**Background**
A toy brand that sells online wants a palm-sized, ready-to-fly toy quadcopter for beginners aged eight and up, flown indoors. Parcels are dropped on the way, and most returns come from toys that break in the first week or can't be put right at home. This is a cheap product.

**Goals**
- Flies 6 minutes on a charge, drawing about 11 W in hover. It carries no payload.
- At 3.7 V, lifts at least 1.5 times its own weight, so that a beginner can catch a fall.
- Holds its height with hands off the sticks.
- Answers the handset at 20 m indoors.
- Flown level into a flat wall from any side, it doesn't strike the wall with its blades.
- Survives a fall of 1.5 m onto a wooden floor.
- Can be seen in a dim room, and the pilot can tell its front from its back.
- Parts that break or wear most can be changed at home without tools.

**Constraints**
- Volume: 200,000 a year.
- Size ready to fly: at most 160 x 160 mm in plan and 35 mm high.
- Mass ready to fly: at most 50 g.
- Charging: must work with the brand's existing USB lead, which charges one 3.7 V lithium cell through a keyed two-pole connector with 1 mm pins at 2.0 mm pitch.
- Radio: must work with the brand's existing 2.4 GHz handset.
- Standards: EN 71-1 and EN 62115.
- The maker is a general toy manufacturer with its own tool room, machining, plastics and rubber moulding, die casting, sheet metal, printing, painting and assembly lines. Trade suppliers provide electronics, motors, batteries, springs, fasteners, textiles and packaging.

---

**What the brief asks of each rotor**

I plan for 45 g, so each rotor carries 45 / 4 = 11.3 g in hover. Six minutes at 11 W takes 11 x 0.1 = 1.1 Wh. A fall from 1.5 m brings 0.045 x 9.81 x 1.5 = 0.66 J, perhaps onto one corner. Flight loads are tiny beside that: 19 g of thrust is 0.19 N. Falls, hands and mouldable walls therefore size the plastic.

**1. Rotor size: 55 mm, driven directly**

The motors stand on a 65 mm square, which leaves 10 mm between neighbouring discs. With the same gaps, the 160 mm limit would allow 66 mm propellers on a 76 mm square. Their ideal hover power would be 17 % lower (55 / 66). But torque for the same thrust grows with diameter: 1.0 x 66 / 55 = 1.2 mN m, above what a 7 mm motor is rated for. That means a gear pair on each rotor or heavier motors, so 55 mm stays.

| Each rotor | Needs | Motor gives |
|---|---|---|
| Hover, 20,400 rpm | 0.6 mN m | 1.0 rated |
| Full throttle, 26,500 rpm, 19 g | 1.0 mN m | 1.0 rated |
| Running up | up to 2.0 mN m | 2.0 at 2.8 A alone, 1.4 at 1.9 A when all four run up |

The motor is a brushed coreless type, 7 x 20 mm with a 1 mm shaft, 3.5 g. Its own bearings carry the propeller. Rotors on one diagonal turn clockwise and the others anticlockwise, so their torques cancel.

**2. Current, from cell to motor**

A 380 mAh cell holds 0.38 x 3.7 = 1.4 Wh, so six minutes uses 78 % of it. Four motors running up at their peak would take 4 x 2.8 = 11.2 A, only 2 % below the 11.4 A that the cell gives in bursts. Steadily it gives 7.6 A, against 6.8 A at full throttle when fresh. The connector bears 15 A and the supply leads are 22 AWG. A child will hold a rotor, so the controller reads each motor's current, limits it to 2.8 A, and stops all four when one stays above 2.2 A for 0.3 s. Dragging rotors could still take 4 x 2.2 = 8.8 A without a stop, so the controller must also hold the sum to 7.6 A, which slows the run-up, and stop all four when it stays at that limit for 0.3 s: four blocked rotors get only 7.6 / 4 = 1.9 A each, too little to trip their own stop. The controller as specified so far doesn't do this.

**3. An airframe that hides sixteen leads**

Each arm carries two motor leads and two light leads. A flat frame with a canopy would leave them outside, to be glued down and torn off. Two shells make the arms hollow, about 6 x 7 mm outside with 1 mm walls, and the leads lie inside.

The shells meet on one level plane, 16.2 mm above the ground, which passes through the axes of the lights. Each shell then forms half of every light's spigot with a straight pull of the mould.

The lower shell holds each can in a 7.1 mm bore, where three ribs close to 6.9 mm. Pulling off a propeller also pulls on the can, so the upper pod ends in a lip 0.2 mm above it. Slots in the pods and vents in the body let air through.

**4. Keeping blades off the wall**

A full ring round each propeller, 60 mm across, fits the size limit. It would need about 142 mm more of a 3.6 mm² section than an arc does: 142 x 3.6 x 0.0009 = 0.46 g each, nearly 2 g in all. I choose an arc at each outer corner, on two struts that pass either side of the light. In level flight, a flat wall meets the arcs while the blade tips are still at least 7.6 mm away. The price is open blades on the flanks between the arcs. Fingers can reach them there, so each arc must be raised to blade height and closed into a ring, which a third strut carries on the inner side, for about 2 g in all. Still to be worked out are struts that pass under the blades and turn up outside their tips, since straight ones leave the blades no room, and the inner strut's way past the arm.

The guard is polypropylene, which bends and returns. Its collar slips over the motor and is shut in between the shells, so it needs no fastener. Upside down, it keeps the shells from closing.

**5. A cell that comes out**

A built-in cell would need a charging port, and a tired cell would send the whole toy back. Here the cell lies in a belly bay under a sliding door and plugs straight into the charging lead. The door hangs on four lugs. A thumb lifts its catch 0.45 mm over a sill and slides it 2.5 mm toward the tail, and it drops off. The aircraft's lead has 27 mm free, so fingers can reach both halves of the connector.

**6. Height, radio, button and lights**

- The 30 x 30 x 0.8 mm board lies level above the bay. Open-cell foam keeps draughts off its pressure sensor.
- The aerial, about 28 mm of wire, runs into the nose.
- The power button rests on its switch and can rise 0.35 mm, so moulding tolerances can't hold the switch down.
- Each arm ends in a light under a snap-on cover. The cover goes 0.2 mm oval over a barb, and the spigot is narrower at its sides to leave room for that.
- A red ring with a dark window marks the nose. Each light has its own controller pin, so the rear pair can blink.

**Making 200,000 a year**

- **Shells, door, panel and trim:** injection-moulded ABS. Thermoforming could make the skins, but not their bosses, ribs and motor seats. Walls are about 1 mm, with 1° of draft on most inner features. Windows in the bay's roof let the core form the tops of the door's lugs, so the lower shell needs no side slides. Bezel, button, nose ring and light covers are painted metallic red.
- **Propellers and guards:** moulded polypropylene, for knocks.
- **Window and lenses:** moulded polystyrene, smoked and translucent.
- **Feet:** moulded TPE, soft enough to push in.
- **Foam pads:** die cut.
- **Board:** FR4, with all parts on top.
- **Bought:** motors, cell, connector, lights, switch, sensor, aerial wire and six 1.4 x 5 tapping screws.

**Assembly**

1. Push the feet into the lower shell and press in the motors.
2. Solder switch, sensor, aerial and battery lead to the board on the bench. Pass the battery socket through the bay's roof; screw down the board.
3. Stick in the cell pad, lay in the lights, and solder their leads and the motors' from above.
4. Slip on the guards, which close the grooves over the light leads. Stand the nose ring and window in place.
5. Lay bezel and button in the upper shell, stake the panel over them, and add the sensor's foam.
6. Close the shells and drive four screws from below.
7. Snap on the light covers with their lenses; press on the propellers.
8. Plug in the cell outside the bay, stow it, and slide the door shut.

**Check against the brief**

- **Plan size, 160 mm:** met, 137 x 137 mm over the guards' ends.
- **Height, 35 mm:** met, 31.5 mm to the hubs.
- **Mass, 50 g:** estimated at 45 g, or 47 g with closed rings, which leaves 3 g for the cell's case; to be weighed.
- **6 minutes at about 11 W:** 3 A x 3.7 V = 11 W at 45 g. With the rings and the cell's case, at the limit of 50 g, the power is missed: 11 x (50 / 45)^1.5 = 12.9 W. The brand must say whether that is near enough. Six minutes then take 92 % of the cell, too thin a reserve to count on before it is flown.
- **Lift, 1.5 times the weight at 3.7 V:** 76 / 45 = 1.7 by calculation, but only 76 / 50 = 1.52 at the limit of 50 g, too close to call met; thrust to be measured with the new guards on. It falls as the cell runs down.
- **Height hold and 20 m of radio:** to be tested.
- **Blades off a flat wall:** clear by 7.6 mm in level flight; how far the guards give in a hit is to be tested. A chair leg can still reach them between the guards.
- **1.5 m fall:** to be tested. Landing upside down loads the propeller hubs. Drops in the parcel are to be tested too, once its packaging is designed.
- **Visibility:** front marked in daylight; lights and blinking to be tested in the dark.
- **Changes without tools:** met for propellers, cell and light covers. Missed for guards, which need propellers and light covers pulled off and four screws undone, and for motors, which must also be unsoldered. Guards must clip onto the pods from above once the propeller is off, and the upper shell must close the grooves that their collars close now; the clips' hold in a fall is to be tested. A question to the brand: are plugs and hand-opened pods for the motors worth their cost and weight?
- **Charging lead:** met in poles, pins and pitch; key and polarity to be tested with the brand's lead.
- **Handset:** to be tested.
- **EN 71-1 and EN 62115:** missed, since fingers reach the blades at the open flanks and a child handles a soft cell at every charge. The rest is to be tested; guards that a child can take off and the door that opens without a tool are the points to settle first. The cell must come in a hard case, whose room and weight are to be worked out: cell and foam already fill the 7.7 mm between the door's runners and the bay's roof.
- **Cost:** not costed.

Other weak spots: that neither a run-up nor full throttle on a fresh cell sets off the stop on the summed current is to be tested. On a fresh cell each motor takes 6.8 / 4 = 1.7 A at full throttle, above its rated 1.5 A, so the controller must bring any that stays above that for longer than the stops' 0.3 s back to 1.5 A, which still gives the 1.0 mN m for 19 g. The open slots also admit hair and dust; how narrow they can be and still cool the motors is to be worked out.

The model that follows has neither the new guards nor the cell's case yet, nor the controller's limits on summed and steady current. I hold back its release for all of these, and for the brand's answers on the motors and the hover power.

design.py (build123d, millimetres) builds the pieces and their assembly, and ends with product, the parts list, where each made piece names the folder of its shop programs. Its other words: bodies: what moves as one, the first standing still; joins: how the copies of a body hold; joints: a tree, each at 0 in the pose drawn; holds_by: the pair that keeps a setting, or hand, or load; flexible: thin and springy; stops: copies that meet at the end of a range; followers: pushed along until they touch; cables: drawn only; order: each copy with the way it comes from, and how far; show: about six seconds of the product at work; set: formed after fitting; yearly: how many are made in a year; spec: the ratings, loads, sizes and flows of such a product; drives: what moves each axis; balances: it walks, flies, swims or balances. Part 1 of 2:

FILE: design.py
"""Palm-sized toy quadcopter. The nose points to -y; the aircraft's left side is +x."""
import math
from functools import cache

from build123d import *


# ---- Airframe
MOTOR_XY = 32.5
ARM = MOTOR_XY * math.sqrt(2)
SEAM = 16.2  # the level joint between the shells
WALL, INNER_WALL, RIB = 1.0, 0.95, 0.9
DRAFT = 1.0
PLAY = 0.1  # a side, between moulded pieces
CORNERS = {"front left": (1, -1), "front right": (-1, -1), "rear right": (-1, 1), "rear left": (1, 1)}
CLOCKWISE, ANTICLOCKWISE = ("front left", "rear right"), ("front right", "rear left")
BLADE_ANGLE = {"front left": 45, "front right": -45, "rear right": 50, "rear left": -46}

# ---- Skin: a cushion, four oval arms and the nose ridge, blended into each other and into the pods
BODY_HALF, BODY_FLARE, BODY_FRONT, BODY_TAIL = 22.2, 0.03, -26.2, 21.0
PLAN_FULL, BACK_FULL, BELLY_FULL, FULL_GAIN = 2.7, 3.7, 4.5, 0.045  # 2 is an ellipse, more is squarer; the gain is per mm toward the tail
BACK_HIGH, BACK_PEAK_Y, BACK_FALL_X, BACK_FALL_Y = 9.4, -6, 66, 39
BELLY_DEEP, BELLY_FALL = 10.7, 56
ARM_HALF, ARM_HIGH, ARM_DEEP, ARM_ROOT = 2.9, 3.1, 3.8, 26
RIDGE_R, RIDGE_TOP, RIDGE_PEAK_Y, RIDGE_BEND, RIDGE_SPREAD, RIDGE_END, RIDGE_FULL = 7.9, 28.6, -13.5, 59, 0.018, 8, 2.45
ARM_BLEND, RIDGE_BLEND, POD_BLEND = 3.4, 1.1, 1.2
SKIN_LEAN = 0.035  # draft at the seam
CHEEK, FLANK, TAIL = (13, -24.5), (22, 0), (0, 21)  # where the lofts of arms and nose meet at the seam

# ---- Pods, with x outward along the arm
POD_R, POD_END_R, POD_TOP, POD_SHOULDER = 5.4, 4.9, 25.3, 2.8
POD_MOUTH_D = 4.9
POD_SLOT, POD_SLOT_TOP = 2.0, 10.0
KEEL_X, KEEL_W, KEEL_END, KEEL_RUN_OUT = 5.45, 5.0, 7.0, 2.0  # a flat rib under each light
HEEL_R, HEEL_Z, POD_FLOOR = 3.0, 1.1, 2.2
SOCKET_R, CRUSH_R = 3.55, 3.45
GROOVE_R, GROOVE_W, GROOVE_DEEP = 4.05, 1.6, 1.2  # ways for the leads
CLIP_AT, CLIP_GAP = -10.5, 1.05  # two ribs in each arm keep the leads clear of the seam
FOOT_D, FOOT_STEM, FOOT_BARB = 4.0, 2.0, 2.6

# ---- Lights
SLEEVE_D, SLEEVE_END, LENS_D = 7.4, 9.1, 4.8
SPIGOT_D, SPIGOT_END, LENS_FLANGE = 5.5, 7.5, 0.7
SPIGOT_LEAD_IN = {1: (0.1, 0.1), -1: (0.3, 0.2)}  # long and deep, on the upper and the lower half; the upper one is short, so that the sleeve can't tip off its barb
SPIGOT_W = 5.35  # the spigot is oval, so that the sleeve's sides are free to draw in while it rides over the barb
SLEEVE_BORE, SLEEVE_SEAT = SPIGOT_D + PLAY, SPIGOT_END + LENS_FLANGE + PLAY
BARB_AT, BARB_W, BARB_H, BARB_ON, BARB_OFF = 6.3, 1.4, 0.3, 30, 45  # under the spigot, with the angles of its faces; it clicks into a window of the sleeve
LED_D, LED_T, LED_AT, LIGHT_BORE = 3.2, 0.6, 5.5, 2.6

# ---- Motors and propellers
MOTOR_D, MOTOR_L, MOTOR_TOP = 7, 20, 24.0
SHAFT_D, SHAFT_OUT, MOTOR_NOSE, LEAD_OFF = 1.0, 5, 2.5, 1.4
PROP_R, TIP_R = 27.5, 1.3
HUB_D, HUB_BOTTOM, HUB_TOP = 4.0, 24.8, 31.5
HUB_BORE, HUB_GRIP = 1.04, 0.92  # three flats grip the shaft and give into the room between them
BLADE_CAMBER = 0.04  # as a part of the chord
BLADE_WALL = 0.7  # the outer blade is as thin as a wall of polypropylene fills, and only its edges run out finer
BLADE_NOSE, BLADE_TAIL = (0.8, 0.6), (1.4, 0.4)  # over how long each edge runs out, and the part of the wall that is left a quarter of that from its end
# radius; leading edge ahead of the blade's axis, and its height; trailing edge behind, and its height; thickness
BLADE = [(0, 2.5, 29.3, -2.5, 29.3, 1.2), (2.5, 2.8, 29.8, -3.0, 28.7, 1.15), (5, 3.7, 30.0, -4.1, 28.1, 1.0), (7.5, 4.6, 30.0, -4.8, 27.9, 0.9), (10, 5.1, 30.0, -4.6, 28.1, 0.8),
         (12.5, 4.8, 30.0, -4.0, 28.4, 0.75), (15, 4.3, 29.9, -3.5, 28.6, BLADE_WALL), (20, 3.3, 29.8, -2.8, 28.8, BLADE_WALL), (25, 2.7, 29.7, -2.6, 29.0, BLADE_WALL), (30, 2.3, 29.6, -2.4, 29.1, BLADE_WALL)]

# ---- Guards
GUARD_REACH, GUARD_Z, GUARD_R, GUARD_SPAN = 34.0, 21.5, 45.5, 29  # the arc, and its half angle
GUARD_MIDDLE, GUARD_END = (2.2, 1.9), (1.2, 2.0)  # wide, high
STRUT_ANGLE, STRUT_OFF, STRUT_Z = 22.6, 3.45, 17.4
STRUT_ROOT, STRUT_TIP = (1.7, 1.8), (2.4, 1.5)  # wide, high
STRUT_END, STRUT_FLARE = 30.8, [(2.4, 0), (1.5, 0.2), (0.9, 0.7), (0.1, 1.2)]  # the flare into the arc: short of the strut's end, and how much wider
ROOT_ANGLE, ROOT_W, ROOT_TOP, ROOT_SUNK = 62, 2.6, 18.9, 0.3  # each strut leaves the pod through a notch at the seam
COLLAR_R, COLLAR_TOP = 4.3, 19.6  # the struts grow from a collar round the motor

# ---- Nose
NOSE_Y, NOSE_Z = -27.9, 18.5
RING_D, RING_FACE_D, RING_DEEP, RING_BORE = 16.8, 12.8, 2.1, 10.1
RING_NECK_D, RING_FLANGE_D, RING_LIP_D, WINDOW_D, WINDOW_T = 12.4, 13.5, 9.6, 10.3, 1.1
WINDOW_SUNK = 1.6
RING_GROOVE, RING_BACK = 1.25, 2.2  # behind the nose's face
WINDOW_L = RING_DEEP - WINDOW_SUNK + RING_BACK

# ---- Top panel, on a crown that is an arc both ways
CROWN_TOP, CROWN_ALONG, CROWN_ACROSS = 28.9, 80, 15.5
PANEL_HALF, PANEL_FRONT, PANEL_REAR, PANEL_CORNERS = 5.15, -15.0, 14.0, (3.4, 4.2)
BEZEL_W, LAYER = 0.75, 1.0
VENT_X, VENT_Y, VENT_PITCH, VENT_SIZE = 3.2, -3.8, 4.4, (2.3, 1.8)
VENTS = [(s * VENT_X, VENT_Y + k * VENT_PITCH) for s in (1, -1) for k in range(4)] + [(0, VENT_Y + (k + 1.5) * VENT_PITCH) for k in range(3)]
PEGS, PEG_D, PEG_L, PEG_HEAD = [(s * 3.9, y) for s in (1, -1) for y in (-6.3, 7.2)], 1.4, 2.8, (2.3, 0.5)
BUTTON_Y, BUTTON_D, BUTTON_TOP, BUTTON_FLANGE = -10.6, 6.8, 29.4, 7.7
BUTTON_LIFT, STEM_D = 0.35, 1.9  # the button lies on the switch and is free to rise, so that no tolerance holds the switch down
BUTTON_RIM = BUTTON_TOP - 3.4
WELL_FLOOR = BUTTON_RIM - 0.65

# ---- Battery bay and door
BAY_HALF, BAY_FRONT, BAY_CORNER, BELLY_Z = 15.5, -23.0, 6, 5.0
BAY_ROOF_END, DOOR_GAP, DOOR_SLIDE = 19.2, 0.2, 2.5
LUG_YS, LUG_X, LUG_L, LUG_Z = (-12, 8), 13.9, 2.0, 8.6
SILL_Z, TONGUE_W, DOOR_BARB = 11.45, 5, 0.5
SCOOP_Y, SCOOP_SIZE, SCOOP_Z, SCOOP_TILT, SCOOP_WALL, SCOOP_RAMP = -22, (8.8, 9.1), 8.5, 9, 0.8, 35
GRIP_RIBS = [(-18.6, 7.4), (-17.1, 6.0), (-15.6, 4.2), (-14.1, 2.4)]  # y, length
DOOR_SLITS = [(2.7, -13.5, 17), (6.0, -15.5, 40)]  # x, y, angle
DOOR_HOLE, DOOR_DIMPLE = (5.3, -7.2), (6.0, -3.4)
SIDE_VENTS = [(17.5, -7.3), (17.5, 3.9), (19.8, -9.1), (19.7, 2.0), (19.3, 6.8)]
CELL_W, CELL_T, CELL_L, CELL_Y, CELL_Z, CELL_BOARD = 20, 7, 29.5, -0.3, 8.5, 3.5
PAD_SIZE, FOAM_CORNER = (14, 22, 1.0), 0.8
# The connector hangs on its leads and is stowed on edge ahead of the cell, behind the whole stroke of the door's catch
SOCKET_SIZE, PLUG_OUT, POLE_PITCH, CONNECTOR_Y, CONNECTOR_Z = (7, 5.6, 3.4), 6, 2.0, -17.15, 12.9
FENDER_X, FENDER_Z, CELL_STOP_X, CELL_STOP_W, CELL_STOP_Z = 3.3, 11.2, 6.8, 1.8, 11.8

# ---- Screws, ribs and board
SCREW_D, PILOT_D, CLEAR_D, HEAD_D, BOSS_D = 1.4, 1.1, 1.6, 2.7, 3.1
SHELL_SCREWS = [(s * x, y) for s in (1, -1) for x, y in ((20.3, -20.9), (20.5, 18.9))]
SCREW_L, SCREW_SEAT, BOSS_JOINT = 5, 13.2, 14.2
RIB_YS, TAB_H = (-13.5, -3, 11), 1.3
BOARD_HALF, BOARD_FRONT, BOARD_REAR, BOARD_CUT, BOARD_T, BOARD_Z = 15, -16, 14, 1.5, 0.8, 18.4
BOARD_TOP = BOARD_Z + BOARD_T
PART_ROOM = 1.2  # free height over the board where the top panel's pocket comes lowest
BOARD_SCREWS = [(12, -1.5), (-12, -1.5)]
BOARD_RESTS, GATE_POST = [(0, BUTTON_Y), (12.3, -7.8), (-12.3, -7.8), (0, 9)], (0, 16.5)
SWITCH_W, SWITCH_BODY, SWITCH_H, SWITCH_STROKE = 4.5, 3.0, 3.8, 0.25
BAROMETER_AT, BAROMETER_SIZE, FOAM_SIZE = (-6.6, -2.4), (2.5, 2.0, 1.0), (4, 4, 2)
FOAM_AT, FOAM_SQUEEZE = (BAROMETER_AT[0] + 0.4, BAROMETER_AT[1], BOARD_TOP + BAROMETER_SIZE[2]), 0.3
MOTOR_PADS, LIGHT_PADS = ((1.4, 4.9), (1.4, 3.0)), ((4.9, 1.2), (3.2, 1.2))  # plus and minus, on the top side, from the board's corner
PIGTAIL_X, PIGTAIL_YS, AERIAL_PAD = -12.1, (4.4, 2.0), (8.9, -6.5)
SUPPLY_PADS = [(PIGTAIL_X, y) for y in PIGTAIL_YS]
AERIAL_X, AERIAL_Y, AERIAL_Z = 5.5, -22.5, 2.0
FEED_HOLE, FEED_SIZE = (-12.5, 14), (4.2, 6.4)  # the pigtail's socket passes the bay's roof here
MOTOR_WIRE, LIGHT_WIRE, SUPPLY_WIRE = 0.5, 0.35, 1.6  # over the insulation; the supply leads are 22 AWG, 0.33 mm2
LEAD_PINCH = 0.1  # by which a slot in the bay's roof grips the pigtail

BOTTOM = (Align.CENTER, Align.CENTER, Align.MIN)
TOP = (Align.CENTER, Align.CENTER, Align.MAX)
UP, DOWN = [0, 0, 1], [0, 0, -1]


def pod_place(corner):
    sx, sy = CORNERS[corner]
    return Location((sx * MOTOR_XY, sy * MOTOR_XY, 0), (0, 0, math.degrees(math.atan2(sy, sx))))


PODS = [pod_place(corner) for corner in CORNERS]


def board_pad(corner, inward):
    sx, sy = CORNERS[corner]
    return sx * (BOARD_HALF - inward[0]), (BOARD_REAR if sy > 0 else BOARD_FRONT) - sy * inward[1]


# ---------------------------------------------------------------- the skin
def blend(radius, *gaps):
    """Joins shapes, each given by its distance from a point, with a fillet that grows with radius."""
    least = min(gaps)
    return least - radius * math.log(sum(math.exp((least - gap) / radius) for gap in gaps))


def skin_gap(x, y, h, side, pods):
    """How far outside the skin a point lies that is h above (side 1) or below (side -1) the seam."""
    up = side > 0
    high = BACK_HIGH / (1 + (x / BACK_FALL_X) ** 2 + ((y - BACK_PEAK_Y) / BACK_FALL_Y) ** 2) if up else BELLY_DEEP / (1 + (y / BELLY_FALL) ** 2)
    full = (BACK_FULL if up else BELLY_FULL) + FULL_GAIN * y
    plan = ((x / (BODY_HALF + BODY_FLARE * y)) ** PLAN_FULL + abs((2 * y - BODY_FRONT - BODY_TAIL) / (BODY_TAIL - BODY_FRONT)) ** PLAN_FULL) ** (1 / PLAN_FULL)
    size = (plan ** full + (h / high) ** full) ** (1 / full) + 1e-9
    cushion = (size - 1) / (math.hypot((plan / size) ** (full - 1) / BODY_HALF, (h / high / size) ** (full - 1) / high) + 1e-9)
    arms = [math.hypot(across / math.sqrt(2), h * ARM_HALF / (ARM_HIGH if up else ARM_DEEP)) - ARM_HALF + max(ARM_ROOT - along / math.sqrt(2), 0) ** 2 / 20
            for along, across in ((x + y, x - y), (x - y, x + y))]
    crest, lift = max(RIDGE_TOP - (y - RIDGE_PEAK_Y) ** 2 / (2 * RIDGE_BEND) - NOSE_Z, 1), NOSE_Z - SEAM
    rise = max(h - lift, 0) * RIDGE_R / crest if up else math.sqrt(h * h + 2 * h * lift)
    square = 2 + (RIDGE_FULL - 2) * math.exp(-((y - RIDGE_PEAK_Y) / 10) ** 2) * up  # its shoulders rise to the panel
    ridge = math.hypot(((x / (1 + RIDGE_SPREAD * (y - NOSE_Y))) ** square + rise ** square) ** (1 / square), max(y - RIDGE_END, 0)) - RIDGE_R
    gap = blend(RIDGE_BLEND, blend(ARM_BLEND, cushion, *arms), ridge)
    if pods:  # a stub inside each pod, onto which the arm flares
        stub_r, stub_h = POD_R - 0.45, 7 if up else 8
        gap = blend(POD_BLEND, gap, stub_r * (((math.hypot(x - MOTOR_XY, abs(y) - MOTOR_XY) / stub_r) ** 4 + (h / stub_h) ** 4) ** 0.25 - 1))
    return gap + SKIN_LEAN * h


def reach(start, way, side, inset, step=0.7):
    """How many times way leads from start to the skin, or to the face that lies inset inside it."""
    def beyond(t):
        x, y, h = (a + t * b for a, b in zip(start, way))
        point = (abs(x), y, abs(h))
        gap = skin_gap(*point, side, not inset)
        if not inset or gap < -3:
            return gap > 0
        slope = math.hypot(*(skin_gap(*(v + 0.01 * (i == k) for i, v in enumerate(point)), side, False) - gap for k in range(3))) / 0.01
        return gap + inset * slope > 0
    far = step
    while not beyond(far):
        far += step
    near = far - step
    for _ in range(22):
        middle = (near + far) / 2
        near, far = (near, middle) if beyond(middle) else (middle, far)
    return near


@cache
def half_section(x, y, heading, side, inset):
    """The skin's outline in an upright plane, from over (x, y) down to the seam."""
    c, s, steps = math.cos(heading), math.sin(heading), 12
    wide, high = reach((x, y, 0), (c, s, 0), side, inset), reach((x, y, 0), (0, 0, 1), side, inset)

    def point(k):
        turn = math.pi / 2 * k / steps
        way = (c * wide * math.sin(turn), s * wide * math.sin(turn), high * math.cos(turn))
        t = reach((x, y, 0), way, side, inset, 0.1)
        return Vector(x + t * way[0], y + t * way[1], SEAM + side * t * way[2])
    points = [point(k) for k in range(steps + 1)]
    ends = [(point(0.05) - points[0]) * 20, (points[-1] - point(steps - 0.05)) * 20]
    return Edge.make_spline(points, ends, parameters=list(range(steps + 1)), scale=False)


def limb(angle, length, count, roots, waist, ease, side, inset):
    """The faces of an arm or of the nose: a loft from the body's centre outward, through sections that start as a V between two roots and end square."""
    along, sections = Vector(1, 0).rotate(Axis.Z, angle), []
    for k in range(count + 1):
        part = k / count - 0.6 * math.sin(math.tau * k / count) / math.tau
        foot, sweep, halves = along * length * part, abs(1 - part) ** ease, []
        for root in map(Vector, roots):
            ahead = along * root.dot(along)
            aside = root - ahead
            aim = ahead * sweep + aside.normalized() * (waist + (aside.length - waist) * sweep ** ease)
            halves.append(half_section(round(foot.X, 9), round(foot.Y, 9), round(math.atan2(aim.Y, aim.X), 9), side, inset))
        sections.append(Wire([halves[0].reversed(), halves[1]]))
    end = Face(Wire([*sections[-1].edges(), Edge.make_line(halves[0] @ 1, halves[1] @ 1)]))
    return [*Shell.make_loft(sections).faces(), end]


@cache
def skin(side, inset=0):
    """Body, arms and nose above (1) or below (-1) the seam, as one solid; with inset, the room inside."""
    faces = limb(-45, ARM - 2, 30, (CHEEK, FLANK), ARM_HALF, 1.5, side, inset) + limb(45, ARM - 2, 30, (FLANK, TAIL), ARM_HALF, 1.5, side, inset)
    faces += [face.mirror(Plane.YZ) for face in faces]
    faces += limb(-90, 0.1 - NOSE_Y - inset, 16, (CHEEK, (-CHEEK[0], CHEEK[1])), RIDGE_R, 1, side, inset)
    rim = [edge for face in faces for edge in face.edges() if all(abs((edge @ t).Z - SEAM) < 1e-4 for t in (0, 0.5, 1))]
    whole = Solid(Shell([*faces, Face(Wire(rim))]))
    nose_face = Location((0, NOSE_Y + inset, SEAM), (-side * DRAFT, 0, 0))
    return whole - nose_face * Pos(-CHEEK[0], -2, -15) * Solid.make_box(2 * CHEEK[0], 2, 30)


# ---------------------------------------------------------------- shapes that several pieces share
def turned(profile, axis=Axis.Z, rounds=()):
    """A solid of revolution: profile is (radius, z) about Z, or (x, radius) about X; rounds are (corner's number, radius)."""
    with BuildPart() as part:
        with BuildSketch(Plane.XZ) as section:
            Polygon(*profile, align=None)
            for corner, radius in rounds:
                fillet(section.vertices().sort_by_distance(profile[corner])[0], radius)
        revolve(axis=axis)
    return part.part


def drafted(x0, x1, y0, y1, root, tip, corner=0):
    """A rib or block that has these sizes at the height tip and grows toward root by the draft."""
    with BuildPart() as part:
        for z, grow in ((root, abs(tip - root) * math.tan(math.radians(DRAFT))), (tip, 0)):
            with BuildSketch(Plane.XY.offset(z)), Locations(((x0 + x1) / 2, (y0 + y1) / 2)):
                wide, long = abs(x1 - x0) + 2 * grow, abs(y1 - y0) + 2 * grow
                RectangleRounded(wide, long, corner + grow) if corner else Rectangle(wide, long)
        loft(ruled=True)
    return part.part


def post(at, d, root, tip):
    """A round boss or core pin, d across at its tip."""
    grown = d / 2 + abs(tip - root) * math.tan(math.radians(DRAFT))
    return Pos(*at) * turned([(0, root), (grown, root), (d / 2, tip), (0, tip)])


def pilot_hole(at, mouth, end):
    """For a tapping screw, with its lead-in."""
    way = math.copysign(1, end - mouth)
    return Pos(*at) * turned([(0, mouth), (SCREW_D / 2 + 0.05, mouth), (PILOT_D / 2 + 0.04, mouth + 0.25 * way), (PILOT_D / 2 - 0.04, end), (0, end)])


def both_sides(*solids):
    return [*solids, *(solid.mirror(Plane.YZ) for solid in solids)]


def at_pods(*solids):
    return [place * solid for place in PODS for solid in solids]


def arch(plane, width, top, bottom, length, spread=0):
    """A round-headed opening that starts at the plane's origin and runs along its x, where it grows by spread; it widens downward by the draft."""
    with BuildPart() as part:
        for run, half in ((0, width / 2), (length, (width + spread) / 2)):
            centre, flare = top - half, (top - half - bottom) * math.tan(math.radians(DRAFT))
            with BuildSketch(Plane.YZ.offset(run)):
                with BuildLine():
                    Polyline((half, centre), (half + flare, bottom), (-half - flare, bottom), (-half, centre))
                    ThreePointArc((-half, centre), (0, top), (half, centre))
                make_face()
        loft(ruled=True)
    return plane * part.part


def half_of(solid, side):
    return solid.split(Plane.XY.offset(SEAM), Keep.TOP if side > 0 else Keep.BOTTOM)


def on_light_axis(profile):
    return Pos(0, 0, SEAM) * turned(profile, Axis.X)


def spigot(side):
    long, deep = SPIGOT_LEAD_IN[side]
    with BuildPart() as part:
        for x, lead_in in ((GROOVE_R, 0), (SPIGOT_END - long, 0), (SPIGOT_END, deep)):
            with BuildSketch(Plane.YZ.offset(x)), Locations((0, SEAM)):
                Ellipse(SPIGOT_D / 2 - lead_in, SPIGOT_W / 2 - lead_in, rotation=90)
        loft(ruled=True)
    return half_of(part.part, side)


def sleeve_barb():
    """The sleeve goes 0.2 oval over it; both faces slope, so that fingers push the sleeve on and pull it away."""
    crest, foot = SPIGOT_D / 2 + BARB_H, SPIGOT_D / 2 - 0.3
    on, off = (1 / math.tan(math.radians(angle)) for angle in (BARB_ON, BARB_OFF))
    top = BARB_AT + BARB_H * off
    ring = on_light_axis([(top - (crest - foot) * off, foot), (top, crest), (top + 0.1, crest), (top + 0.1 + (crest - foot) * on, foot)])
    return ring & Pos(0, -BARB_W / 2, SEAM - 10) * Solid.make_box(SPIGOT_END - 0.15, BARB_W, 10)


def keel():
    with BuildPart() as rib:
        lean = (SEAM - KEEL_END) * math.tan(math.radians(DRAFT))
        for z, front, wide in ((SEAM, KEEL_X, KEEL_W), (KEEL_END, KEEL_X - lean, KEEL_W - 2 * lean), (KEEL_END - KEEL_RUN_OUT, GROOVE_R + 0.25, KEEL_W - 3 * lean)):
            with BuildSketch(Plane.XY.offset(z)), Locations((front, 0)):
                RectangleRounded(2, wide, 0.3, align=(Align.MAX, Align.CENTER))
        loft(ruled=True)
    return rib.part


def light_room(side):
    bore, seat, back, front = LIGHT_BORE / 2, LED_D / 2 + PLAY, LED_AT - 0.05, LED_AT + LED_T + 0.15
    return half_of(on_light_axis([(2.5, 0), (2.5, bore), (back, bore), (back, seat), (front, seat), (front, bore), (SPIGOT_END, bore), (SPIGOT_END, 0)]), side)


def crown_z(x, y, depth):
    across = CROWN_ALONG - CROWN_ACROSS + math.sqrt((CROWN_ACROSS - depth) ** 2 - x * x)
    return CROWN_TOP - CROWN_ALONG + math.sqrt(across ** 2 - (y - RIDGE_PEAK_Y) ** 2)


@cache
def crown(depth):
    """All that lies under the top panel's curve, depth further in."""
    with BuildPart() as part:
        for y in range(-20, 21, 10):
            with BuildSketch(Plane.XZ.offset(-y)):
                with BuildLine():
                    arc = Spline(*[(x, crown_z(x, y, depth)) for x in (-9, -4.5, 0, 4.5, 9)])
                    Polyline(arc @ 1, (9, SEAM - 6), (-9, SEAM - 6), arc @ 0)
                make_face()
        loft()
    return part.part


def panel_prism(grow):
    with BuildPart() as part:
        with BuildSketch(Plane.XY.offset(SEAM + 2)) as outline:
            with Locations((0, (PANEL_FRONT + PANEL_REAR) / 2)):
                Rectangle(2 * (PANEL_HALF + grow), PANEL_REAR - PANEL_FRONT + 2 * grow)
            fillet(outline.vertices().group_by(Axis.Y)[0], PANEL_CORNERS[0] + grow)
            fillet(outline.vertices().group_by(Axis.Y)[-1], PANEL_CORNERS[1] + grow)
        extrude(amount=14)
    return part.part


def panel_holes(button_d, peg_d=0):
    """The vents and the button's hole, which go through panel, bezel and shell alike."""
    with BuildPart() as holes:
        with BuildSketch(Plane.XY.offset(SEAM + 2)):
            with Locations(*VENTS):
                SlotOverall(*VENT_SIZE, rotation=90)
            with Locations((0, BUTTON_Y)):
                Circle(button_d / 2)
            if peg_d:
                with Locations(*PEGS):
                    Circle(peg_d / 2)
        extrude(amount=14)
    return holes.part


def bay(grow, top):
    """The battery bay's outline, which runs out at the tail and narrows upward by the draft."""
    lean = (top - BELLY_Z) * math.tan(math.radians(DRAFT))
    half = BAY_HALF + grow - lean
    return drafted(-half, half, BAY_FRONT - grow + lean, BODY_TAIL + 12, BELLY_Z, top, BAY_CORNER + grow - lean)


def strut_plane(side):
    return Plane((0, side * STRUT_OFF, 0), x_dir=Vector(1, 0).rotate(Axis.Z, side * STRUT_ANGLE), z_dir=(0, 0, 1))


STRUT_L = STRUT_END / math.cos(math.radians(STRUT_ANGLE))
STRUT_RISE = (GUARD_Z - STRUT_Z) / STRUT_L


# ---------------------------------------------------------------- upper shell
@cache
def upper_outside():
    with BuildPart() as body:
        add(skin(1))
        pod = turned([(0, SEAM), (POD_R, SEAM), (POD_R - 0.07, COLLAR_TOP), (POD_END_R, POD_TOP - 0.4), (POD_MOUTH_D / 2 - 0.3, POD_TOP), (0, POD_TOP)], rounds=[(2, 40), (3, 0.4)])
        add(at_pods(pod + spigot(1)))
        add(panel_prism(BEZEL_W + PLAY) - crown(2 * LAYER), mode=Mode.SUBTRACT)  # pocket for bezel and panel
        add(post((0, BUTTON_Y), BUTTON_FLANGE + 0.5, CROWN_TOP, WELL_FLOOR), mode=Mode.SUBTRACT)  # a well keeps the button captive
        add([post(at, BOSS_D, SEAM, BOSS_JOINT) for at in SHELL_SCREWS])
    return body.part


@cache
def upper_room():
    with BuildPart() as pod:
        top = MOTOR_TOP + 2 * PLAY
        add(turned([(0, SEAM), (POD_R - 1.2, SEAM), (POD_END_R - WALL, top), (POD_MOUTH_D / 2 + 0.05, top), (POD_MOUTH_D / 2, POD_TOP), (0, POD_TOP)]))
        rib = drafted(SOCKET_R + 0.1, POD_END_R, -0.4, 0.4, top, COLLAR_TOP)  # four of them steady the can and stand on the guard's collar
        add([Rot(0, 0, angle) * rib for angle in (0, 90, 180, 270)], mode=Mode.SUBTRACT)
        add(guard_seat())
        add(light_room(1))
    with BuildPart() as room:
        add(skin(1, WALL))
        floor = panel_prism(BEZEL_W + PLAY + INNER_WALL) - crown(3 * LAYER)  # the pocket's floor, flat at its rear over the board's resistors
        add(floor.split(Plane.XY.offset(BOARD_TOP + PART_ROOM), Keep.TOP), mode=Mode.SUBTRACT)
        add([post(at, BOSS_D + 0.3, CROWN_TOP, crown_z(*at, LAYER + PEG_L)) for at in PEGS], mode=Mode.SUBTRACT)
        add(post((0, BUTTON_Y), BUTTON_FLANGE + 0.5 + 2 * INNER_WALL, CROWN_TOP, WELL_FLOOR - INNER_WALL), mode=Mode.SUBTRACT)
        x, y, z = FOAM_AT  # a pad that carries the barometer's foam
        add(drafted(x - 0.5, x + 1.5, y - 1.7, y + 2, CROWN_TOP, z + FOAM_SIZE[2] * (1 - FOAM_SQUEEZE)), mode=Mode.SUBTRACT)
        add(panel_holes(STEM_D + 0.8, PEG_D + 2 * PLAY) & crown(2 * LAYER - 0.3))
        add([post(at, BOSS_D + 0.2, POD_TOP, SEAM) for at in SHELL_SCREWS], mode=Mode.SUBTRACT)
        add([pilot_hole(at, BOSS_JOINT, SEAM + reach((*at, 0), (0, 0, 1), 1, WALL) - 0.2) for at in SHELL_SCREWS])
        add(arch(Plane((0, NOSE_Y - 0.5, 0), x_dir=(0, 1, 0), z_dir=(0, 0, 1)), RING_NECK_D + 2 * PLAY, NOSE_Z + RING_NECK_D / 2 + PLAY, SEAM, WALL + 1))
        add(at_pods(pod.part))
    return room.part


def make_upper_shell():
    with BuildPart() as shell:
        add(upper_outside())
        add(upper_room(), mode=Mode.SUBTRACT)
    return shell.part


# ---------------------------------------------------------------- lower shell
ROOF_TOP = SEAM + INNER_WALL
BOARD_BOSS_END = BOARD_TOP - SCREW_L - 1.5
CELL_FRONT, CELL_REAR = CELL_Y - CELL_L / 2, CELL_Y + CELL_L / 2 + CELL_BOARD


def flank_inside(y):
    return reach((0, y, 0), (1, 0, 0), 1, WALL)


def pigtail_way():
    """A keyhole in the bay's roof: the socket drops through its window, and the leads pass over a lug of the door into a slot that grips them under the board."""
    (x, y), (wide, long), grip = FEED_HOLE, FEED_SIZE, (SUPPLY_WIRE - LEAD_PINCH) / 2
    outer, inner, mouth, end = x - wide / 2, x + wide / 2, max(LUG_YS) - LUG_L / 2 - 0.7, min(PIGTAIL_YS) - grip
    with BuildPart() as hole:
        with BuildSketch(Plane.XY.offset(SEAM)) as outline:
            Polygon((outer, y + long / 2), (outer, mouth), (PIGTAIL_X - grip, mouth), (PIGTAIL_X - grip, end), (PIGTAIL_X + grip, end),
                    (PIGTAIL_X + grip, y - long / 2), (inner, y - long / 2), (inner, y + long / 2), align=None)
            fillet(outline.vertices(), 0.4)
        extrude(amount=INNER_WALL + 1)
    return hole.part


@cache
def lower_outside():
    with BuildPart() as pod:
        add(turned([(0, HEEL_Z), (HEEL_R - 0.05, HEEL_Z), (HEEL_R, POD_SHOULDER - 1.1), (POD_END_R, POD_SHOULDER), (POD_R, SEAM), (0, SEAM)], rounds=[(1, 0.3), (3, 0.5)]))
        add(keel())
        add([spigot(-1), sleeve_barb()])
    slot = arch(Pos(POD_END_R / 2, 0), POD_SLOT / 2, POD_SLOT_TOP, 0.5, 0.6 * POD_END_R, 0.6 * POD_SLOT) - post((0, 0), 2 * HEEL_R + 0.5, SEAM, 0)  # its sides point at the motor's axis
    with BuildPart() as pocket:
        add(bay(0, SEAM))
        side, stop = CELL_W / 2 + 0.25, CELL_FRONT - 0.25 - RIB
        add(both_sides(drafted(side, side + RIB, -11, 9, SEAM, SEAM - 3.6)), mode=Mode.SUBTRACT)  # cradle for the cell
        add(drafted(-6, 6, CELL_REAR + 0.4, CELL_REAR + 0.4 + RIB, SEAM, SEAM - 4), mode=Mode.SUBTRACT)
        add(both_sides(drafted(CELL_STOP_X, CELL_STOP_X + CELL_STOP_W, stop, stop + RIB, SEAM, CELL_STOP_Z)), mode=Mode.SUBTRACT)
        brace = CELL_STOP_X + (CELL_STOP_W - RIB) / 2  # over the leads, from the cell's front stops to the bay's wall
        add(both_sides(drafted(brace, brace + RIB, BAY_FRONT - 0.3, stop + 0.3, SEAM, CONNECTOR_Z + POLE_PITCH)), mode=Mode.SUBTRACT)
        fender = CONNECTOR_Y - SOCKET_SIZE[2] / 2 - 1.5 * PLAY  # two ribs keep the connector out of the catch's way
        add(both_sides(drafted(FENDER_X, FENDER_X + RIB, BAY_FRONT - 0.3, fender, SEAM, FENDER_Z)), mode=Mode.SUBTRACT)
        add([post(at, BOSS_D - 0.1, SEAM, BOARD_BOSS_END) for at in BOARD_SCREWS], mode=Mode.SUBTRACT)
        for y in LUG_YS:
            add(both_sides(drafted(LUG_X, BAY_HALF + 0.3, y - LUG_L / 2, y + LUG_L / 2, SEAM, LUG_Z)), mode=Mode.SUBTRACT)
    with BuildPart() as roof:
        add(bay(INNER_WALL, ROOF_TOP))
        split(bisect_by=Plane.XY.offset(SEAM))
        split(bisect_by=Plane.XZ.offset(-BAY_ROOF_END))
        add([post(at, BOSS_D, SEAM, BOARD_Z) for at in BOARD_SCREWS])
        add([post(at, 2, SEAM, BOARD_Z) for at in (*BOARD_RESTS, GATE_POST)])
    with BuildPart() as body:
        add(skin(-1))
        add(at_pods(pod.part))
        add(at_pods(*(Rot(0, 0, angle) * slot for angle in (45, 135, 225, 315))), mode=Mode.SUBTRACT)
        add(pocket.part, mode=Mode.SUBTRACT)
        add(roof.part)
        for y in RIB_YS:  # tabs that locate the upper shell
            add(both_sides(drafted(flank_inside(y) - 1.7, flank_inside(y) - 0.3, y - INNER_WALL / 2, y + INNER_WALL / 2, SEAM, SEAM + TAB_H)))
        add([post(at, HEAD_D + 0.3, BELLY_Z, SCREW_SEAT) for at in SHELL_SCREWS], mode=Mode.SUBTRACT)
        with BuildSketch(Plane.XY.offset(BELLY_Z)):
            with Locations(*[(s * x, y) for s in (1, -1) for x, y in SIDE_VENTS]):
                SlotOverall(2.6, 1.3, rotation=90)
        extrude(amount=8, mode=Mode.SUBTRACT)
    return body.part


@cache
def lower_room():
    floor = MOTOR_TOP - MOTOR_L
    with BuildPart() as rib:  # its crest has no draft, so that it grips the can over its length
        with BuildSketch(Plane.XZ):
            Polygon((CRUSH_R, floor - 0.5), (GROOVE_R + 0.1, floor - 0.5), (GROOVE_R + 0.1, SEAM - 2), (CRUSH_R, SEAM - 3.5), align=None)
        extrude(amount=1, both=True)
        add(drafted(3, POD_END_R, -0.2, 0.2, floor - 1, SEAM), mode=Mode.INTERSECT)
    with BuildPart() as pod:
        add(Rot(0, 0, 180) * turned([(0, HEEL_Z), (FOOT_STEM / 2, HEEL_Z), (FOOT_STEM / 2, POD_FLOOR), (POD_FLOOR - 0.1, POD_FLOOR), (SOCKET_R, floor - 0.85),
                    (SOCKET_R + 0.14, SEAM - GROOVE_DEEP - 0.3), (SOCKET_R + 0.33, SEAM - GROOVE_DEEP), (GROOVE_R, SEAM - GROOVE_DEEP), (GROOVE_R + 0.02, SEAM), (0, SEAM)]))
        groove = drafted(0.05 - GROOVE_R, -2.2, -GROOVE_W / 2, GROOVE_W / 2, SEAM, POD_FLOOR, 0.5)  # the motor's leads rise in it
        add(groove.split(Plane((-MOTOR_D / 2, 0, floor - 0.9), z_dir=(0.5, 0, 1)), Keep.TOP))
        for angle in (0, 100, -100):  # a ledge under the can, and a crush rib with a lead-in
            add(Rot(0, 0, angle) * drafted(2.8, POD_END_R - 0.6, -0.5, 0.5, POD_FLOOR - 0.2, floor), mode=Mode.SUBTRACT)
            add(Rot(0, 0, angle) * rib.part, mode=Mode.SUBTRACT)
        add(light_room(-1))
    with BuildPart() as room:
        add(skin(-1, WALL))
        add(bay(INNER_WALL, ROOF_TOP), mode=Mode.SUBTRACT)
        for y in RIB_YS:
            add(both_sides(drafted(BAY_HALF, BODY_HALF + 2, y - WALL / 2 - 0.05, y + WALL / 2 + 0.05, BELLY_Z, SEAM)), mode=Mode.SUBTRACT)
        add(both_sides(drafted(3.7, 3.7 + WALL, NOSE_Y + RING_BACK + 0.1, BAY_FRONT - 0.5, SILL_Z - 1, SEAM)), mode=Mode.SUBTRACT)  # stops behind the nose window
        add(at_pods(*(drafted(CLIP_AT - WALL / 2, CLIP_AT + WALL / 2, s * CLIP_GAP / 2, s * POD_R, SEAM - 5, SEAM - 0.3) for s in (1, -1))), mode=Mode.SUBTRACT)
        add([post(at, BOSS_D + 2.2, BELLY_Z, BOSS_JOINT + 1) for at in SHELL_SCREWS], mode=Mode.SUBTRACT)
        socket = turned([(0, SCREW_SEAT), (CLEAR_D / 2, SCREW_SEAT), (CLEAR_D / 2, BOSS_JOINT), (BOSS_D / 2 + PLAY, BOSS_JOINT), (BOSS_D / 2 + PLAY + 0.02, BOSS_JOINT + 0.7), (BOSS_D / 2 + 0.3, BOSS_JOINT + 1.05), (0, BOSS_JOINT + 1.05)])
        add([Pos(*at) * socket for at in SHELL_SCREWS])
        add([pilot_hole(at, BOARD_Z, BOARD_BOSS_END + INNER_WALL) for at in BOARD_SCREWS])
        for y in LUG_YS:  # windows over the door's lugs and over the sill of its catch
            add(both_sides(drafted(LUG_X - 0.3, BAY_HALF - 0.42, y - LUG_L / 2 - 0.3, y + LUG_L / 2 + 0.3, ROOF_TOP + 1, LUG_Z + WALL)))
        add(drafted(-TONGUE_W / 2 - 0.2, TONGUE_W / 2 + 0.2, BAY_FRONT - INNER_WALL - 0.3, BAY_FRONT + 0.3, ROOF_TOP + 1, SILL_Z))
        add(pigtail_way())
        add(half_of(Plane((0, NOSE_Y - 0.5, NOSE_Z), z_dir=(0, 1, 0)) * Solid.make_cylinder(RING_NECK_D / 2 + PLAY, WALL + 1), -1))
        add(at_pods(pod.part))
    return room.part


def make_lower_shell():
    with BuildPart() as shell:
        add(lower_outside())
        add(lower_room(), mode=Mode.SUBTRACT)
    return shell.part


# ---------------------------------------------------------------- battery door
SCOOP_PLANE = Plane((0, SCOOP_Y, SCOOP_Z), x_dir=(1, 0, 0), z_dir=Vector(0, 0, 1).rotate(Axis.X, -SCOOP_TILT))
HOOK_X, HOOK_TOP = LUG_X - 2 * PLAY, LUG_Z + 2 * WALL + 0.05


def scoop(wall):
    """The thumb's hollow, with a ramp all round; with wall, its back inside the door."""
    with BuildPart() as part:
        for drop in (0, 3):
            grow = wall * math.tan(math.radians(SCOOP_RAMP / 2)) + drop / math.tan(math.radians(SCOOP_RAMP))
            with BuildSketch(SCOOP_PLANE.offset(wall - drop)):
                Ellipse(SCOOP_SIZE[1] + grow, SCOOP_SIZE[0] + grow, rotation=90)
        loft(ruled=True)
    return part.part


@cache
def door_recesses():
    """Thumb scoop with its ribs, vents and dimples."""
    with BuildPart() as part:
        add(scoop(0))
        for y, length in GRIP_RIBS:
            with Locations(SCOOP_PLANE.location * Pos(0, y - SCOOP_Y, 0.1) * Rot(0, 90, 0)):
                Cylinder(0.4, length, mode=Mode.SUBTRACT)
        with BuildSketch(Plane.XY.offset(BELLY_Z)):
            for side in (1, -1):
                with Locations(*[Location((side * x, y), -side * angle) for x, y, angle in DOOR_SLITS]):
                    SlotOverall(2.7, 1.0)
                with Locations((side * DOOR_HOLE[0], DOOR_HOLE[1])):
                    RectangleRounded(1.9, 1.9, 0.5)
        extrude(amount=4)
        for x, y in (DOOR_HOLE, DOOR_DIMPLE):
            centre = SEAM - reach((x, y, 0), (0, 0, 1), -1, 0) + 0.2 - 5
            radius = 5 if (x, y) == DOOR_DIMPLE else 5.15
            add(both_sides(Pos(x, y, centre) * Rot(0, 90, 0) * Solid.make_sphere(radius)))
    return part.part


def hook_grooves(to_x=BAY_HALF + 1):
    """The hooks hang on the lugs, with play underneath and a lead-in."""
    under, over = LUG_Z - 2.5 * PLAY, LUG_Z + WALL + 0.02
    with BuildPart() as groove:
        with BuildSketch(Plane.YZ.offset(HOOK_X)):
            mouth, end = -LUG_L / 2 - 0.3, LUG_L / 2 + 2 * PLAY
            Polygon((mouth, under), (end, under), (end, over), (mouth + 0.8, over), (mouth, over + 0.4), align=None)
        extrude(amount=to_x - HOOK_X)
    return [Pos(0, y) * groove.part for y in LUG_YS]


@cache
def door_inside():
    """The door's edge and inner side, with stock left toward the outside."""
    with BuildPart() as part:
        add(bay(-DOOR_GAP, SEAM - DOOR_GAP))
        add(skin(-1, WALL), mode=Mode.SUBTRACT)
        add(scoop(SCOOP_WALL) & bay(-DOOR_GAP - 0.3, SEAM))
        add(both_sides(drafted(7.4, 8.4, -10, 11, BELLY_Z + 0.2, CELL_Z - 0.03)))  # runners under the cell
        for y in LUG_YS:
            add(both_sides(drafted(HOOK_X - INNER_WALL, BAY_HALF - 0.55, y - LUG_L / 2, y + LUG_L / 2 + 1.1, BELLY_Z + 0.2, HOOK_TOP)))
        add(both_sides(*hook_grooves()), mode=Mode.SUBTRACT)
    return part.part


def door_catch():
    """A tongue whose barb drops behind the sill; a thumb on the scoop lifts it."""
    edge, sill, under = BAY_FRONT + DOOR_GAP + 0.2, BAY_FRONT - INNER_WALL - 1.5 * PLAY, SILL_Z + 0.05
    with BuildPart() as part:
        with BuildSketch(Plane.YZ):
            Polygon((edge, SILL_Z - 2), (edge + INNER_WALL, SILL_Z - 2.3), (edge + INNER_WALL, under + INNER_WALL), (sill - 1.1, under + INNER_WALL), (sill - 1.1, under + 0.1),
                    (sill - 0.35, under - DOOR_BARB), (sill - 0.15, under - DOOR_BARB), (sill, under), (edge, under), align=None)
        extrude(amount=TONGUE_W / 2, both=True)
    return part.part


def make_battery_door():
    with BuildPart() as door:
        add(door_inside())
        add(skin(-1), mode=Mode.INTERSECT)
        add(door_catch())
        add(door_recesses(), mode=Mode.SUBTRACT)
    return door.part


# ---------------------------------------------------------------- top panel and button
def vent_panel(staked):
    """Its four pegs are moulded long, and melted to heads inside the upper shell."""
    r, (head_d, head_h) = PEG_D / 2, PEG_HEAD
    with BuildPart() as panel:
        add(panel_prism(0) & crown(0))
        add(crown(LAYER), mode=Mode.SUBTRACT)
        for x, y in PEGS:
            root, seat = crown_z(x, y, LAYER / 2), crown_z(x, y, LAYER + PEG_L)
            tip = seat - head_h * (head_d / PEG_D) ** 2
            head = [(0, seat - head_h), (head_d / 2, seat - head_h), (head_d / 2, seat), (r, seat)]
            add(Pos(x, y) * turned([*(head if staked else [(0, tip), (r - 0.2, tip), (r, tip + 0.25)]), (r, root), (0, root)]))
        add(panel_holes(BUTTON_D + 0.4), mode=Mode.SUBTRACT)
    return panel.part


def make_vent_panel():
    return vent_panel(staked=True)


def make_panel_bezel():
    with BuildPart() as bezel:
        add(panel_prism(BEZEL_W) & crown(0.35))
        add(crown(2 * LAYER), mode=Mode.SUBTRACT)
        add(panel_prism(PLAY) - crown(LAYER), mode=Mode.SUBTRACT)
        add(panel_holes(BUTTON_FLANGE + 0.5, PEG_D + 0.25), mode=Mode.SUBTRACT)
    return bezel.part


def make_power_button():
    r, under, stem_end = BUTTON_D / 2, BUTTON_TOP - 1.25, BOARD_TOP + SWITCH_H
    shoulder = crown_z(BUTTON_FLANGE / 2, BUTTON_Y, LAYER) - BUTTON_LIFT  # the flange stops under the panel
    with BuildPart() as button:
        with BuildSketch(Plane.XZ) as section:
            with BuildLine():
                Polyline((r - 0.6, BUTTON_TOP - 0.3), (r - 0.5, BUTTON_TOP - 0.2), (r - 0.25, BUTTON_TOP - 0.2), (r - 0.03, BUTTON_TOP - 0.5), (r, shoulder), (BUTTON_FLANGE / 2 - 0.02, shoulder),
                         (BUTTON_FLANGE / 2, BUTTON_RIM), (r - 0.9, BUTTON_RIM), (r - 0.98, under), (STEM_D / 2 + 0.06, under), (STEM_D / 2, stem_end), (0, stem_end), (0, BUTTON_TOP))
                TangentArc((0, BUTTON_TOP), (r - 0.6, BUTTON_TOP - 0.3), tangent=(1, 0))
            make_face()
            fillet(section.vertices().filter_by_position(Axis.Y, under - 0.01, under + 0.01), 0.4)
        revolve(axis=Axis.Z)
    return button.part


# ---------------------------------------------------------------- nose and lights
def make_nose_ring():
    """About z, with its shoulder on z = 0, its face toward +z and its neck and flange behind."""
    back, seat = -RING_BACK, RING_DEEP - WINDOW_SUNK
    with BuildPart() as ring:
        with BuildSketch(Plane.XZ) as section:
            Polygon((RING_BORE / 2, RING_DEEP), (RING_FACE_D / 2, RING_DEEP), (RING_D / 2, 0.35), (RING_D / 2, 0), (RING_NECK_D / 2, 0), (RING_NECK_D / 2, -RING_GROOVE),
                    (RING_FLANGE_D / 2, -RING_GROOVE), (RING_FLANGE_D / 2 - 0.05, back), (WINDOW_D / 2 + 0.3, back), (WINDOW_D / 2 + PLAY + 0.04, back + 0.5), (WINDOW_D / 2 + PLAY, seat), (RING_LIP_D / 2, seat), align=None)
            fillet(section.vertices().group_by(Axis.Y)[-1], 0.2)
        revolve(axis=Axis.Z)
    return ring.part


def make_nose_window():
    """A cup, shut in between the ring's lip and two ribs of the lower shell."""
    r = WINDOW_D / 2
    with BuildPart() as window:
        add(turned([(0, -WINDOW_T), (r - WALL - 0.05, -WINDOW_T), (r - WALL, -WINDOW_L), (r, -WINDOW_L), (r - 0.03, -0.1), (r - 0.1, 0), (r - 1.1, 0), (r - 1.3, -0.15), (1.1, -0.15), (0.9, 0.1), (0.55, 0.1), (0.45, -0.15), (0, -0.15)]))
    return window.part


def sleeve_window():
    with BuildPart() as window:
        with BuildSketch(), Locations((BARB_AT + 0.05, 0)):
            RectangleRounded(1.1, BARB_W + 1.0, 0.4, align=(Align.MIN, Align.CENTER))
        extrude(amount=-30)
    return window.part


def sleeve_saddle():
    """The room that pod and keel take out of the sleeve's root; the keel lets it on one way up only."""
    with BuildPart() as saddle:
        Cylinder(POD_R + 0.03, 60)
        with Locations((KEEL_X, 0, 0)):
            Box(KEEL_X, KEEL_W + PLAY, 30, align=(Align.MAX, Align.CENTER, Align.MAX))
    return saddle.part

def make_light_sleeve():
    """About x, outward from the motor's axis. It keeps the lens and rings the two shells; its wall goes oval as the spring of its snap."""
    r, bore, lip = SLEEVE_D / 2, SLEEVE_BORE / 2, LENS_D / 2
    with BuildPart() as sleeve:
        add(turned([(3, bore), (3, r + 0.05), (SLEEVE_END, r - 0.05), (SLEEVE_END, lip + 0.15), (SLEEVE_END - 0.15, lip), (SLEEVE_SEAT, lip), (SLEEVE_SEAT, bore)], Axis.X, [(2, 0.3)]))
        add([sleeve_saddle(), sleeve_window()], mode=Mode.SUBTRACT)
    return sleeve.part


def make_light_lens():
    flange, r, shoulder = SLEEVE_BORE / 2 - PLAY, LENS_D / 2 - PLAY, SPIGOT_END + LENS_FLANGE
    with BuildPart() as lens:
        add(turned([(SPIGOT_END, flange), (shoulder, flange), (shoulder, r), (SLEEVE_END, r - 0.02), (SLEEVE_END, 0), (SPIGOT_END + 0.5, 0), (SPIGOT_END + 0.5, 1.2), (SPIGOT_END, 1.5)], Axis.X, [(3, 0.15)]))
    return lens.part


# ---------------------------------------------------------------- propellers, guards and feet
def blade_row(radius):
    """Both edges and the thickness at any radius; the second blade lies at negative ones."""
    rows = [(-r, -te, tz, -le, lz, t) for r, le, lz, te, tz, t in BLADE[:0:-1]] + BLADE
    weights = [max(1 - abs(radius - row[0]) / (2.5 if abs(row[0]) < 15 or abs(radius) < abs(row[0]) == 15 else 5), 0) for row in rows]
    return [sum(w * row[k] for w, row in zip(weights, rows)) for k in range(1, 6)]


def camber_point(radius, hand, across):
    """The point of the blade's middle surface that lies so far ahead of its axis."""
    le, lz, te, tz, _ = blade_row(radius)
    part = (across - te) / (le - te)
    return Vector(radius, hand * across, tz + (lz - tz) * part + 4 * BLADE_CAMBER * (le - te) * part * (1 - part))


def blade_section(radius, hand):
    """A cambered section with a round nose and a tapered tail. It turns even at the hub, and narrows and thins round the tip."""
    le, _, te, _, thick = blade_row(radius)
    inset = TIP_R - math.sqrt(max(TIP_R ** 2 - max(abs(radius) - PROP_R + TIP_R, 0) ** 2, 0))
    lead = (1 + max(min(radius / 5, 1), -1)) / 2  # 1 where the nose is ahead, 0 on the second blade
    (ahead, ahead_left), (behind, behind_left) = ([tail + (nose - tail) * share for nose, tail in zip(BLADE_NOSE, BLADE_TAIL)] for share in (lead, 1 - lead))
    front, back, slim = le - inset, te + inset, 1 - (inset / TIP_R) ** 2 / 2

    def skin_point(across, t):
        return camber_point(radius, hand, across) + Vector(0, 0, t * slim / 2)

    def edge(start, end, across, run, left):
        points = [start @ 1, skin_point(across + run / 4, left * BLADE_WALL), skin_point(across, 0), skin_point(across + run / 4, -left * BLADE_WALL), end @ 0]
        return Edge.make_spline(points, [(start % 1) * abs(run) / 2, (end % 0) * abs(run) / 2], parameters=[0, 1.6, 2.2, 2.8, 4.4], scale=False)
    rows = [(front - ahead, BLADE_WALL), ((front - ahead + back + behind) / 2, thick), (back + behind, BLADE_WALL)]
    top, top_back, under, under_back = (Edge.make_spline([skin_point(across, side * t) for across, t in rows[::way]], parameters=[0, 1, 2]) for side in (1, -1) for way in (1, -1))
    return Wire([top, edge(top, under_back, back, behind, behind_left), under_back, edge(top_back, under, front, -ahead, ahead_left).reversed()])


BLADE_STATIONS = [2.5 * k for k in range(-12, 13)]


def propeller(hand):
    """hand: 1 turns anticlockwise seen from above, -1 clockwise."""
    tip = [PROP_R - TIP_R + TIP_R * math.sin(math.radians(angle)) for angle in (0, 20, 40, 60, 80)]
    stations = sorted([r for r in BLADE_STATIONS if abs(r) < tip[0]] + tip + [-r for r in tip])
    with BuildPart() as prop:
        add(Solid.make_loft([blade_section(radius, hand) for radius in stations]))
        with BuildSketch(Plane.XZ):
            with BuildLine():
                Polyline((HUB_D / 2, HUB_TOP - 1.5), (HUB_D / 2, HUB_TOP - 2.8), (HUB_D / 2 - 0.2, HUB_BOTTOM), (0, HUB_BOTTOM), (0, HUB_TOP))
                TangentArc((0, HUB_TOP), (HUB_D / 2, HUB_TOP - 1.5), tangent=(1, 0))
            make_face()
        revolve(axis=Axis.Z)
        add(hub_bore(), mode=Mode.SUBTRACT)
    return prop.part


def hub_bore():
    r, seat = HUB_BORE / 2, MOTOR_TOP + SHAFT_OUT
    with BuildPart() as pin:
        with BuildSketch(Plane.XY.offset(HUB_BOTTOM)):
            Circle(r)
            RegularPolygon(HUB_GRIP / 2, 3, major_radius=False, mode=Mode.INTERSECT)
        extrude(amount=seat - HUB_BOTTOM)
        add(turned([(0, HUB_BOTTOM), (r + 0.2, HUB_BOTTOM), (r - 0.15, HUB_BOTTOM + 0.45), (r - 0.15, HUB_TOP), (0, HUB_TOP)]))
    return pin.part


def make_clockwise_propeller():
    return propeller(-1)


def make_anticlockwise_propeller():
    return propeller(1)


def strut_roots(play, reach_r):
    """A round-topped block at the root of each strut, which stands on the lower shell's rim; with play, its notch in the upper pod."""
    with BuildPart() as roots:
        for side in (1, -1):
            with BuildSketch(Rot(0, 0, side * ROOT_ANGLE) * Plane.YZ.offset(MOTOR_D / 2).location) as section:
                with Locations((0, SEAM)):
                    Rectangle(ROOT_W + 2 * play, ROOT_TOP + play / 2 - SEAM, align=(Align.CENTER, Align.MIN))
                fillet(section.vertices().group_by(Axis.Y)[-1], 0.4 * ROOT_W + play)
            extrude(amount=POD_R)
        with Locations((0, 0, SEAM)):
            Cylinder(reach_r, COLLAR_TOP - SEAM, align=BOTTOM, mode=Mode.INTERSECT)
    return roots.part


def guard_seat():
    """The upper pod's step and ribs hold the collar down on the lower shell. A guard that lies upside down keeps the shells from closing."""
    with BuildPart() as seat:
        add(turned([(0, SEAM), (COLLAR_R + 2 * PLAY, SEAM), (COLLAR_R + PLAY + 0.02, SEAM + 0.3), (COLLAR_R + PLAY - 0.02, COLLAR_TOP), (0, COLLAR_TOP)]))
        add(strut_roots(PLAY, POD_R + 0.5))
    return seat.part


def make_guard():
    centre = GUARD_REACH - GUARD_R
    with BuildPart() as guard:
        for k in range(-6, 7):
            wide, high = (middle + (end - middle) * math.sin(math.pi * k / 12) ** 2 for middle, end in zip(GUARD_MIDDLE, GUARD_END))
            with BuildSketch(Location((centre, 0, GUARD_Z), (0, 0, GUARD_SPAN * k / 6)) * Plane.XZ.location), Locations((GUARD_R, 0)):
                RectangleRounded(wide, high, 0.42 * min(wide, high))
        loft()
        for side in (1, -1):
            tip = Location((centre, 0, GUARD_Z), (0, 0, side * GUARD_SPAN)) * Pos(GUARD_R, 0)
            with Locations(tip * Rot(-side * 30, 0, 0)):  # the ends are cut back underneath
                Box(4, 2, 4, align=(Align.CENTER, Align.MIN if side > 0 else Align.MAX, Align.CENTER), mode=Mode.SUBTRACT)
            for run, (wide, high) in ((1.2, STRUT_ROOT), *((STRUT_L - short, (STRUT_TIP[0] + wider, STRUT_TIP[1])) for short, wider in STRUT_FLARE)):
                with BuildSketch(strut_plane(side) * Plane.YZ.offset(run).location), Locations((0, STRUT_Z + run * STRUT_RISE)):
                    Ellipse(high / 2, wide / 2, rotation=90)
            loft(ruled=True)
        with Locations((0, 0, SEAM)):
            Cylinder(POD_R - ROOT_SUNK - 0.05, COLLAR_TOP - SEAM, align=BOTTOM, mode=Mode.SUBTRACT)
        add(strut_roots(0, POD_R - ROOT_SUNK))
        add(turned([(0, SEAM), (COLLAR_R, SEAM), (COLLAR_R, STRUT_Z + 0.7), (COLLAR_R - 0.05, COLLAR_TOP - 0.2), (COLLAR_R - 0.2, COLLAR_TOP), (0, COLLAR_TOP)]))
        add(turned([(0, SEAM), (SOCKET_R + 0.2, SEAM), (SOCKET_R + 0.05, SEAM + 0.3), (SOCKET_R, COLLAR_TOP), (0, COLLAR_TOP)]), mode=Mode.SUBTRACT)  # slips over the motor's can
    return guard.part


def make_foot():
    stem = FOOT_STEM / 2
    with BuildPart() as foot:
        add(turned([(0, 0), (FOOT_D / 2 - 0.1, 0), (FOOT_D / 2, HEEL_Z), (stem, HEEL_Z), (stem, POD_FLOOR), (FOOT_BARB / 2, POD_FLOOR), (FOOT_BARB / 2, POD_FLOOR + 0.15), (stem - 0.3, POD_FLOOR + 0.7), (0, POD_FLOOR + 0.7)], rounds=[(1, 0.5)]))
    return foot.part


# ---------------------------------------------------------------- board and foam
BOARD_OUTLINE = [(s * x, y) for s, way in ((1, 1), (-1, -1)) for x, y in
                 [(BOARD_HALF - BOARD_CUT, BOARD_FRONT), (BOARD_HALF, BOARD_FRONT + BOARD_CUT), (BOARD_HALF, BOARD_REAR - BOARD_CUT), (BOARD_HALF - BOARD_CUT, BOARD_REAR)][::way]]


def make_control_board():
    with BuildPart() as board:
        with BuildSketch():
            Polygon(*BOARD_OUTLINE, align=None)
            with Locations(*BOARD_SCREWS):
                Circle(CLEAR_D / 2, mode=Mode.SUBTRACT)
        extrude(amount=BOARD_T)
    return board.part


def foam(size):
    with BuildPart() as pad:
        with BuildSketch():
            RectangleRounded(size[0], size[1], FOAM_CORNER)
        extrude(amount=size[2])
    return pad.part


def make_cell_pad():
    return foam(PAD_SIZE)


def make_barometer_foam():
    return foam(FOAM_SIZE)


# ---------------------------------------------------------------- bought parts
def make_motor():
    with BuildPart() as can:
        Cylinder(MOTOR_D / 2, MOTOR_L, align=TOP)
        fillet(can.edges().group_by(Axis.Z)[-1], 0.4)
        Cylinder(MOTOR_NOSE / 2, 0.5, align=BOTTOM)  # the front bush
        with Locations((0, 0, -MOTOR_L)):
            Cylinder(MOTOR_D / 2 - 0.5, 0.8, mode=Mode.SUBTRACT)  # the brush cap lies inside the rim
        with PolarLocations(MOTOR_D * 0.3, 3, 90):
            Hole(0.35, 0.6)
        with Locations((0, 0, 0.5)):
            Hole(SHAFT_D / 2 + 0.03, MOTOR_L - 1.5)
    return can.part


def make_motor_shaft():
    with BuildPart() as shaft:
        with Locations((0, 0, SHAFT_OUT)):
            Cylinder(SHAFT_D / 2, SHAFT_OUT + MOTOR_L - 3, align=TOP)
        chamfer(shaft.edges().group_by(Axis.Z)[-1], 0.1)
    return shaft.part


def make_led():
    """A chip LED on a round carrier, shining along x."""
    with BuildPart() as led:
        with BuildSketch(Plane.YZ):
            Circle(LED_D / 2)
        extrude(amount=LED_T)
        with BuildSketch(Plane.YZ.offset(LED_T)):
            Rectangle(2.0, 1.25)
        extrude(amount=0.8)
    return led.part


def make_cell():
    with BuildPart() as cell:
        Box(CELL_W, CELL_L, CELL_T, align=BOTTOM)
        fillet(cell.edges().filter_by(Axis.Y), 0.3 * CELL_T)
        fillet(cell.faces().sort_by(Axis.Y)[0].edges(), 0.9)
    return cell.part


def make_cell_protection():
    with BuildPart() as board:
        with Locations((0, (CELL_L + CELL_BOARD) / 2, CELL_T / 2 + 0.6)):
            Box(CELL_W - 3, CELL_BOARD, 4)
        fillet(board.faces().sort_by(Axis.Y)[-1].edges(), 0.5)
    return board.part


PLUG_SIZE, PIN_D = (4.5, 4.4, 2.2), 1.0  # the socket's hollow and its pins; sizes of such connectors
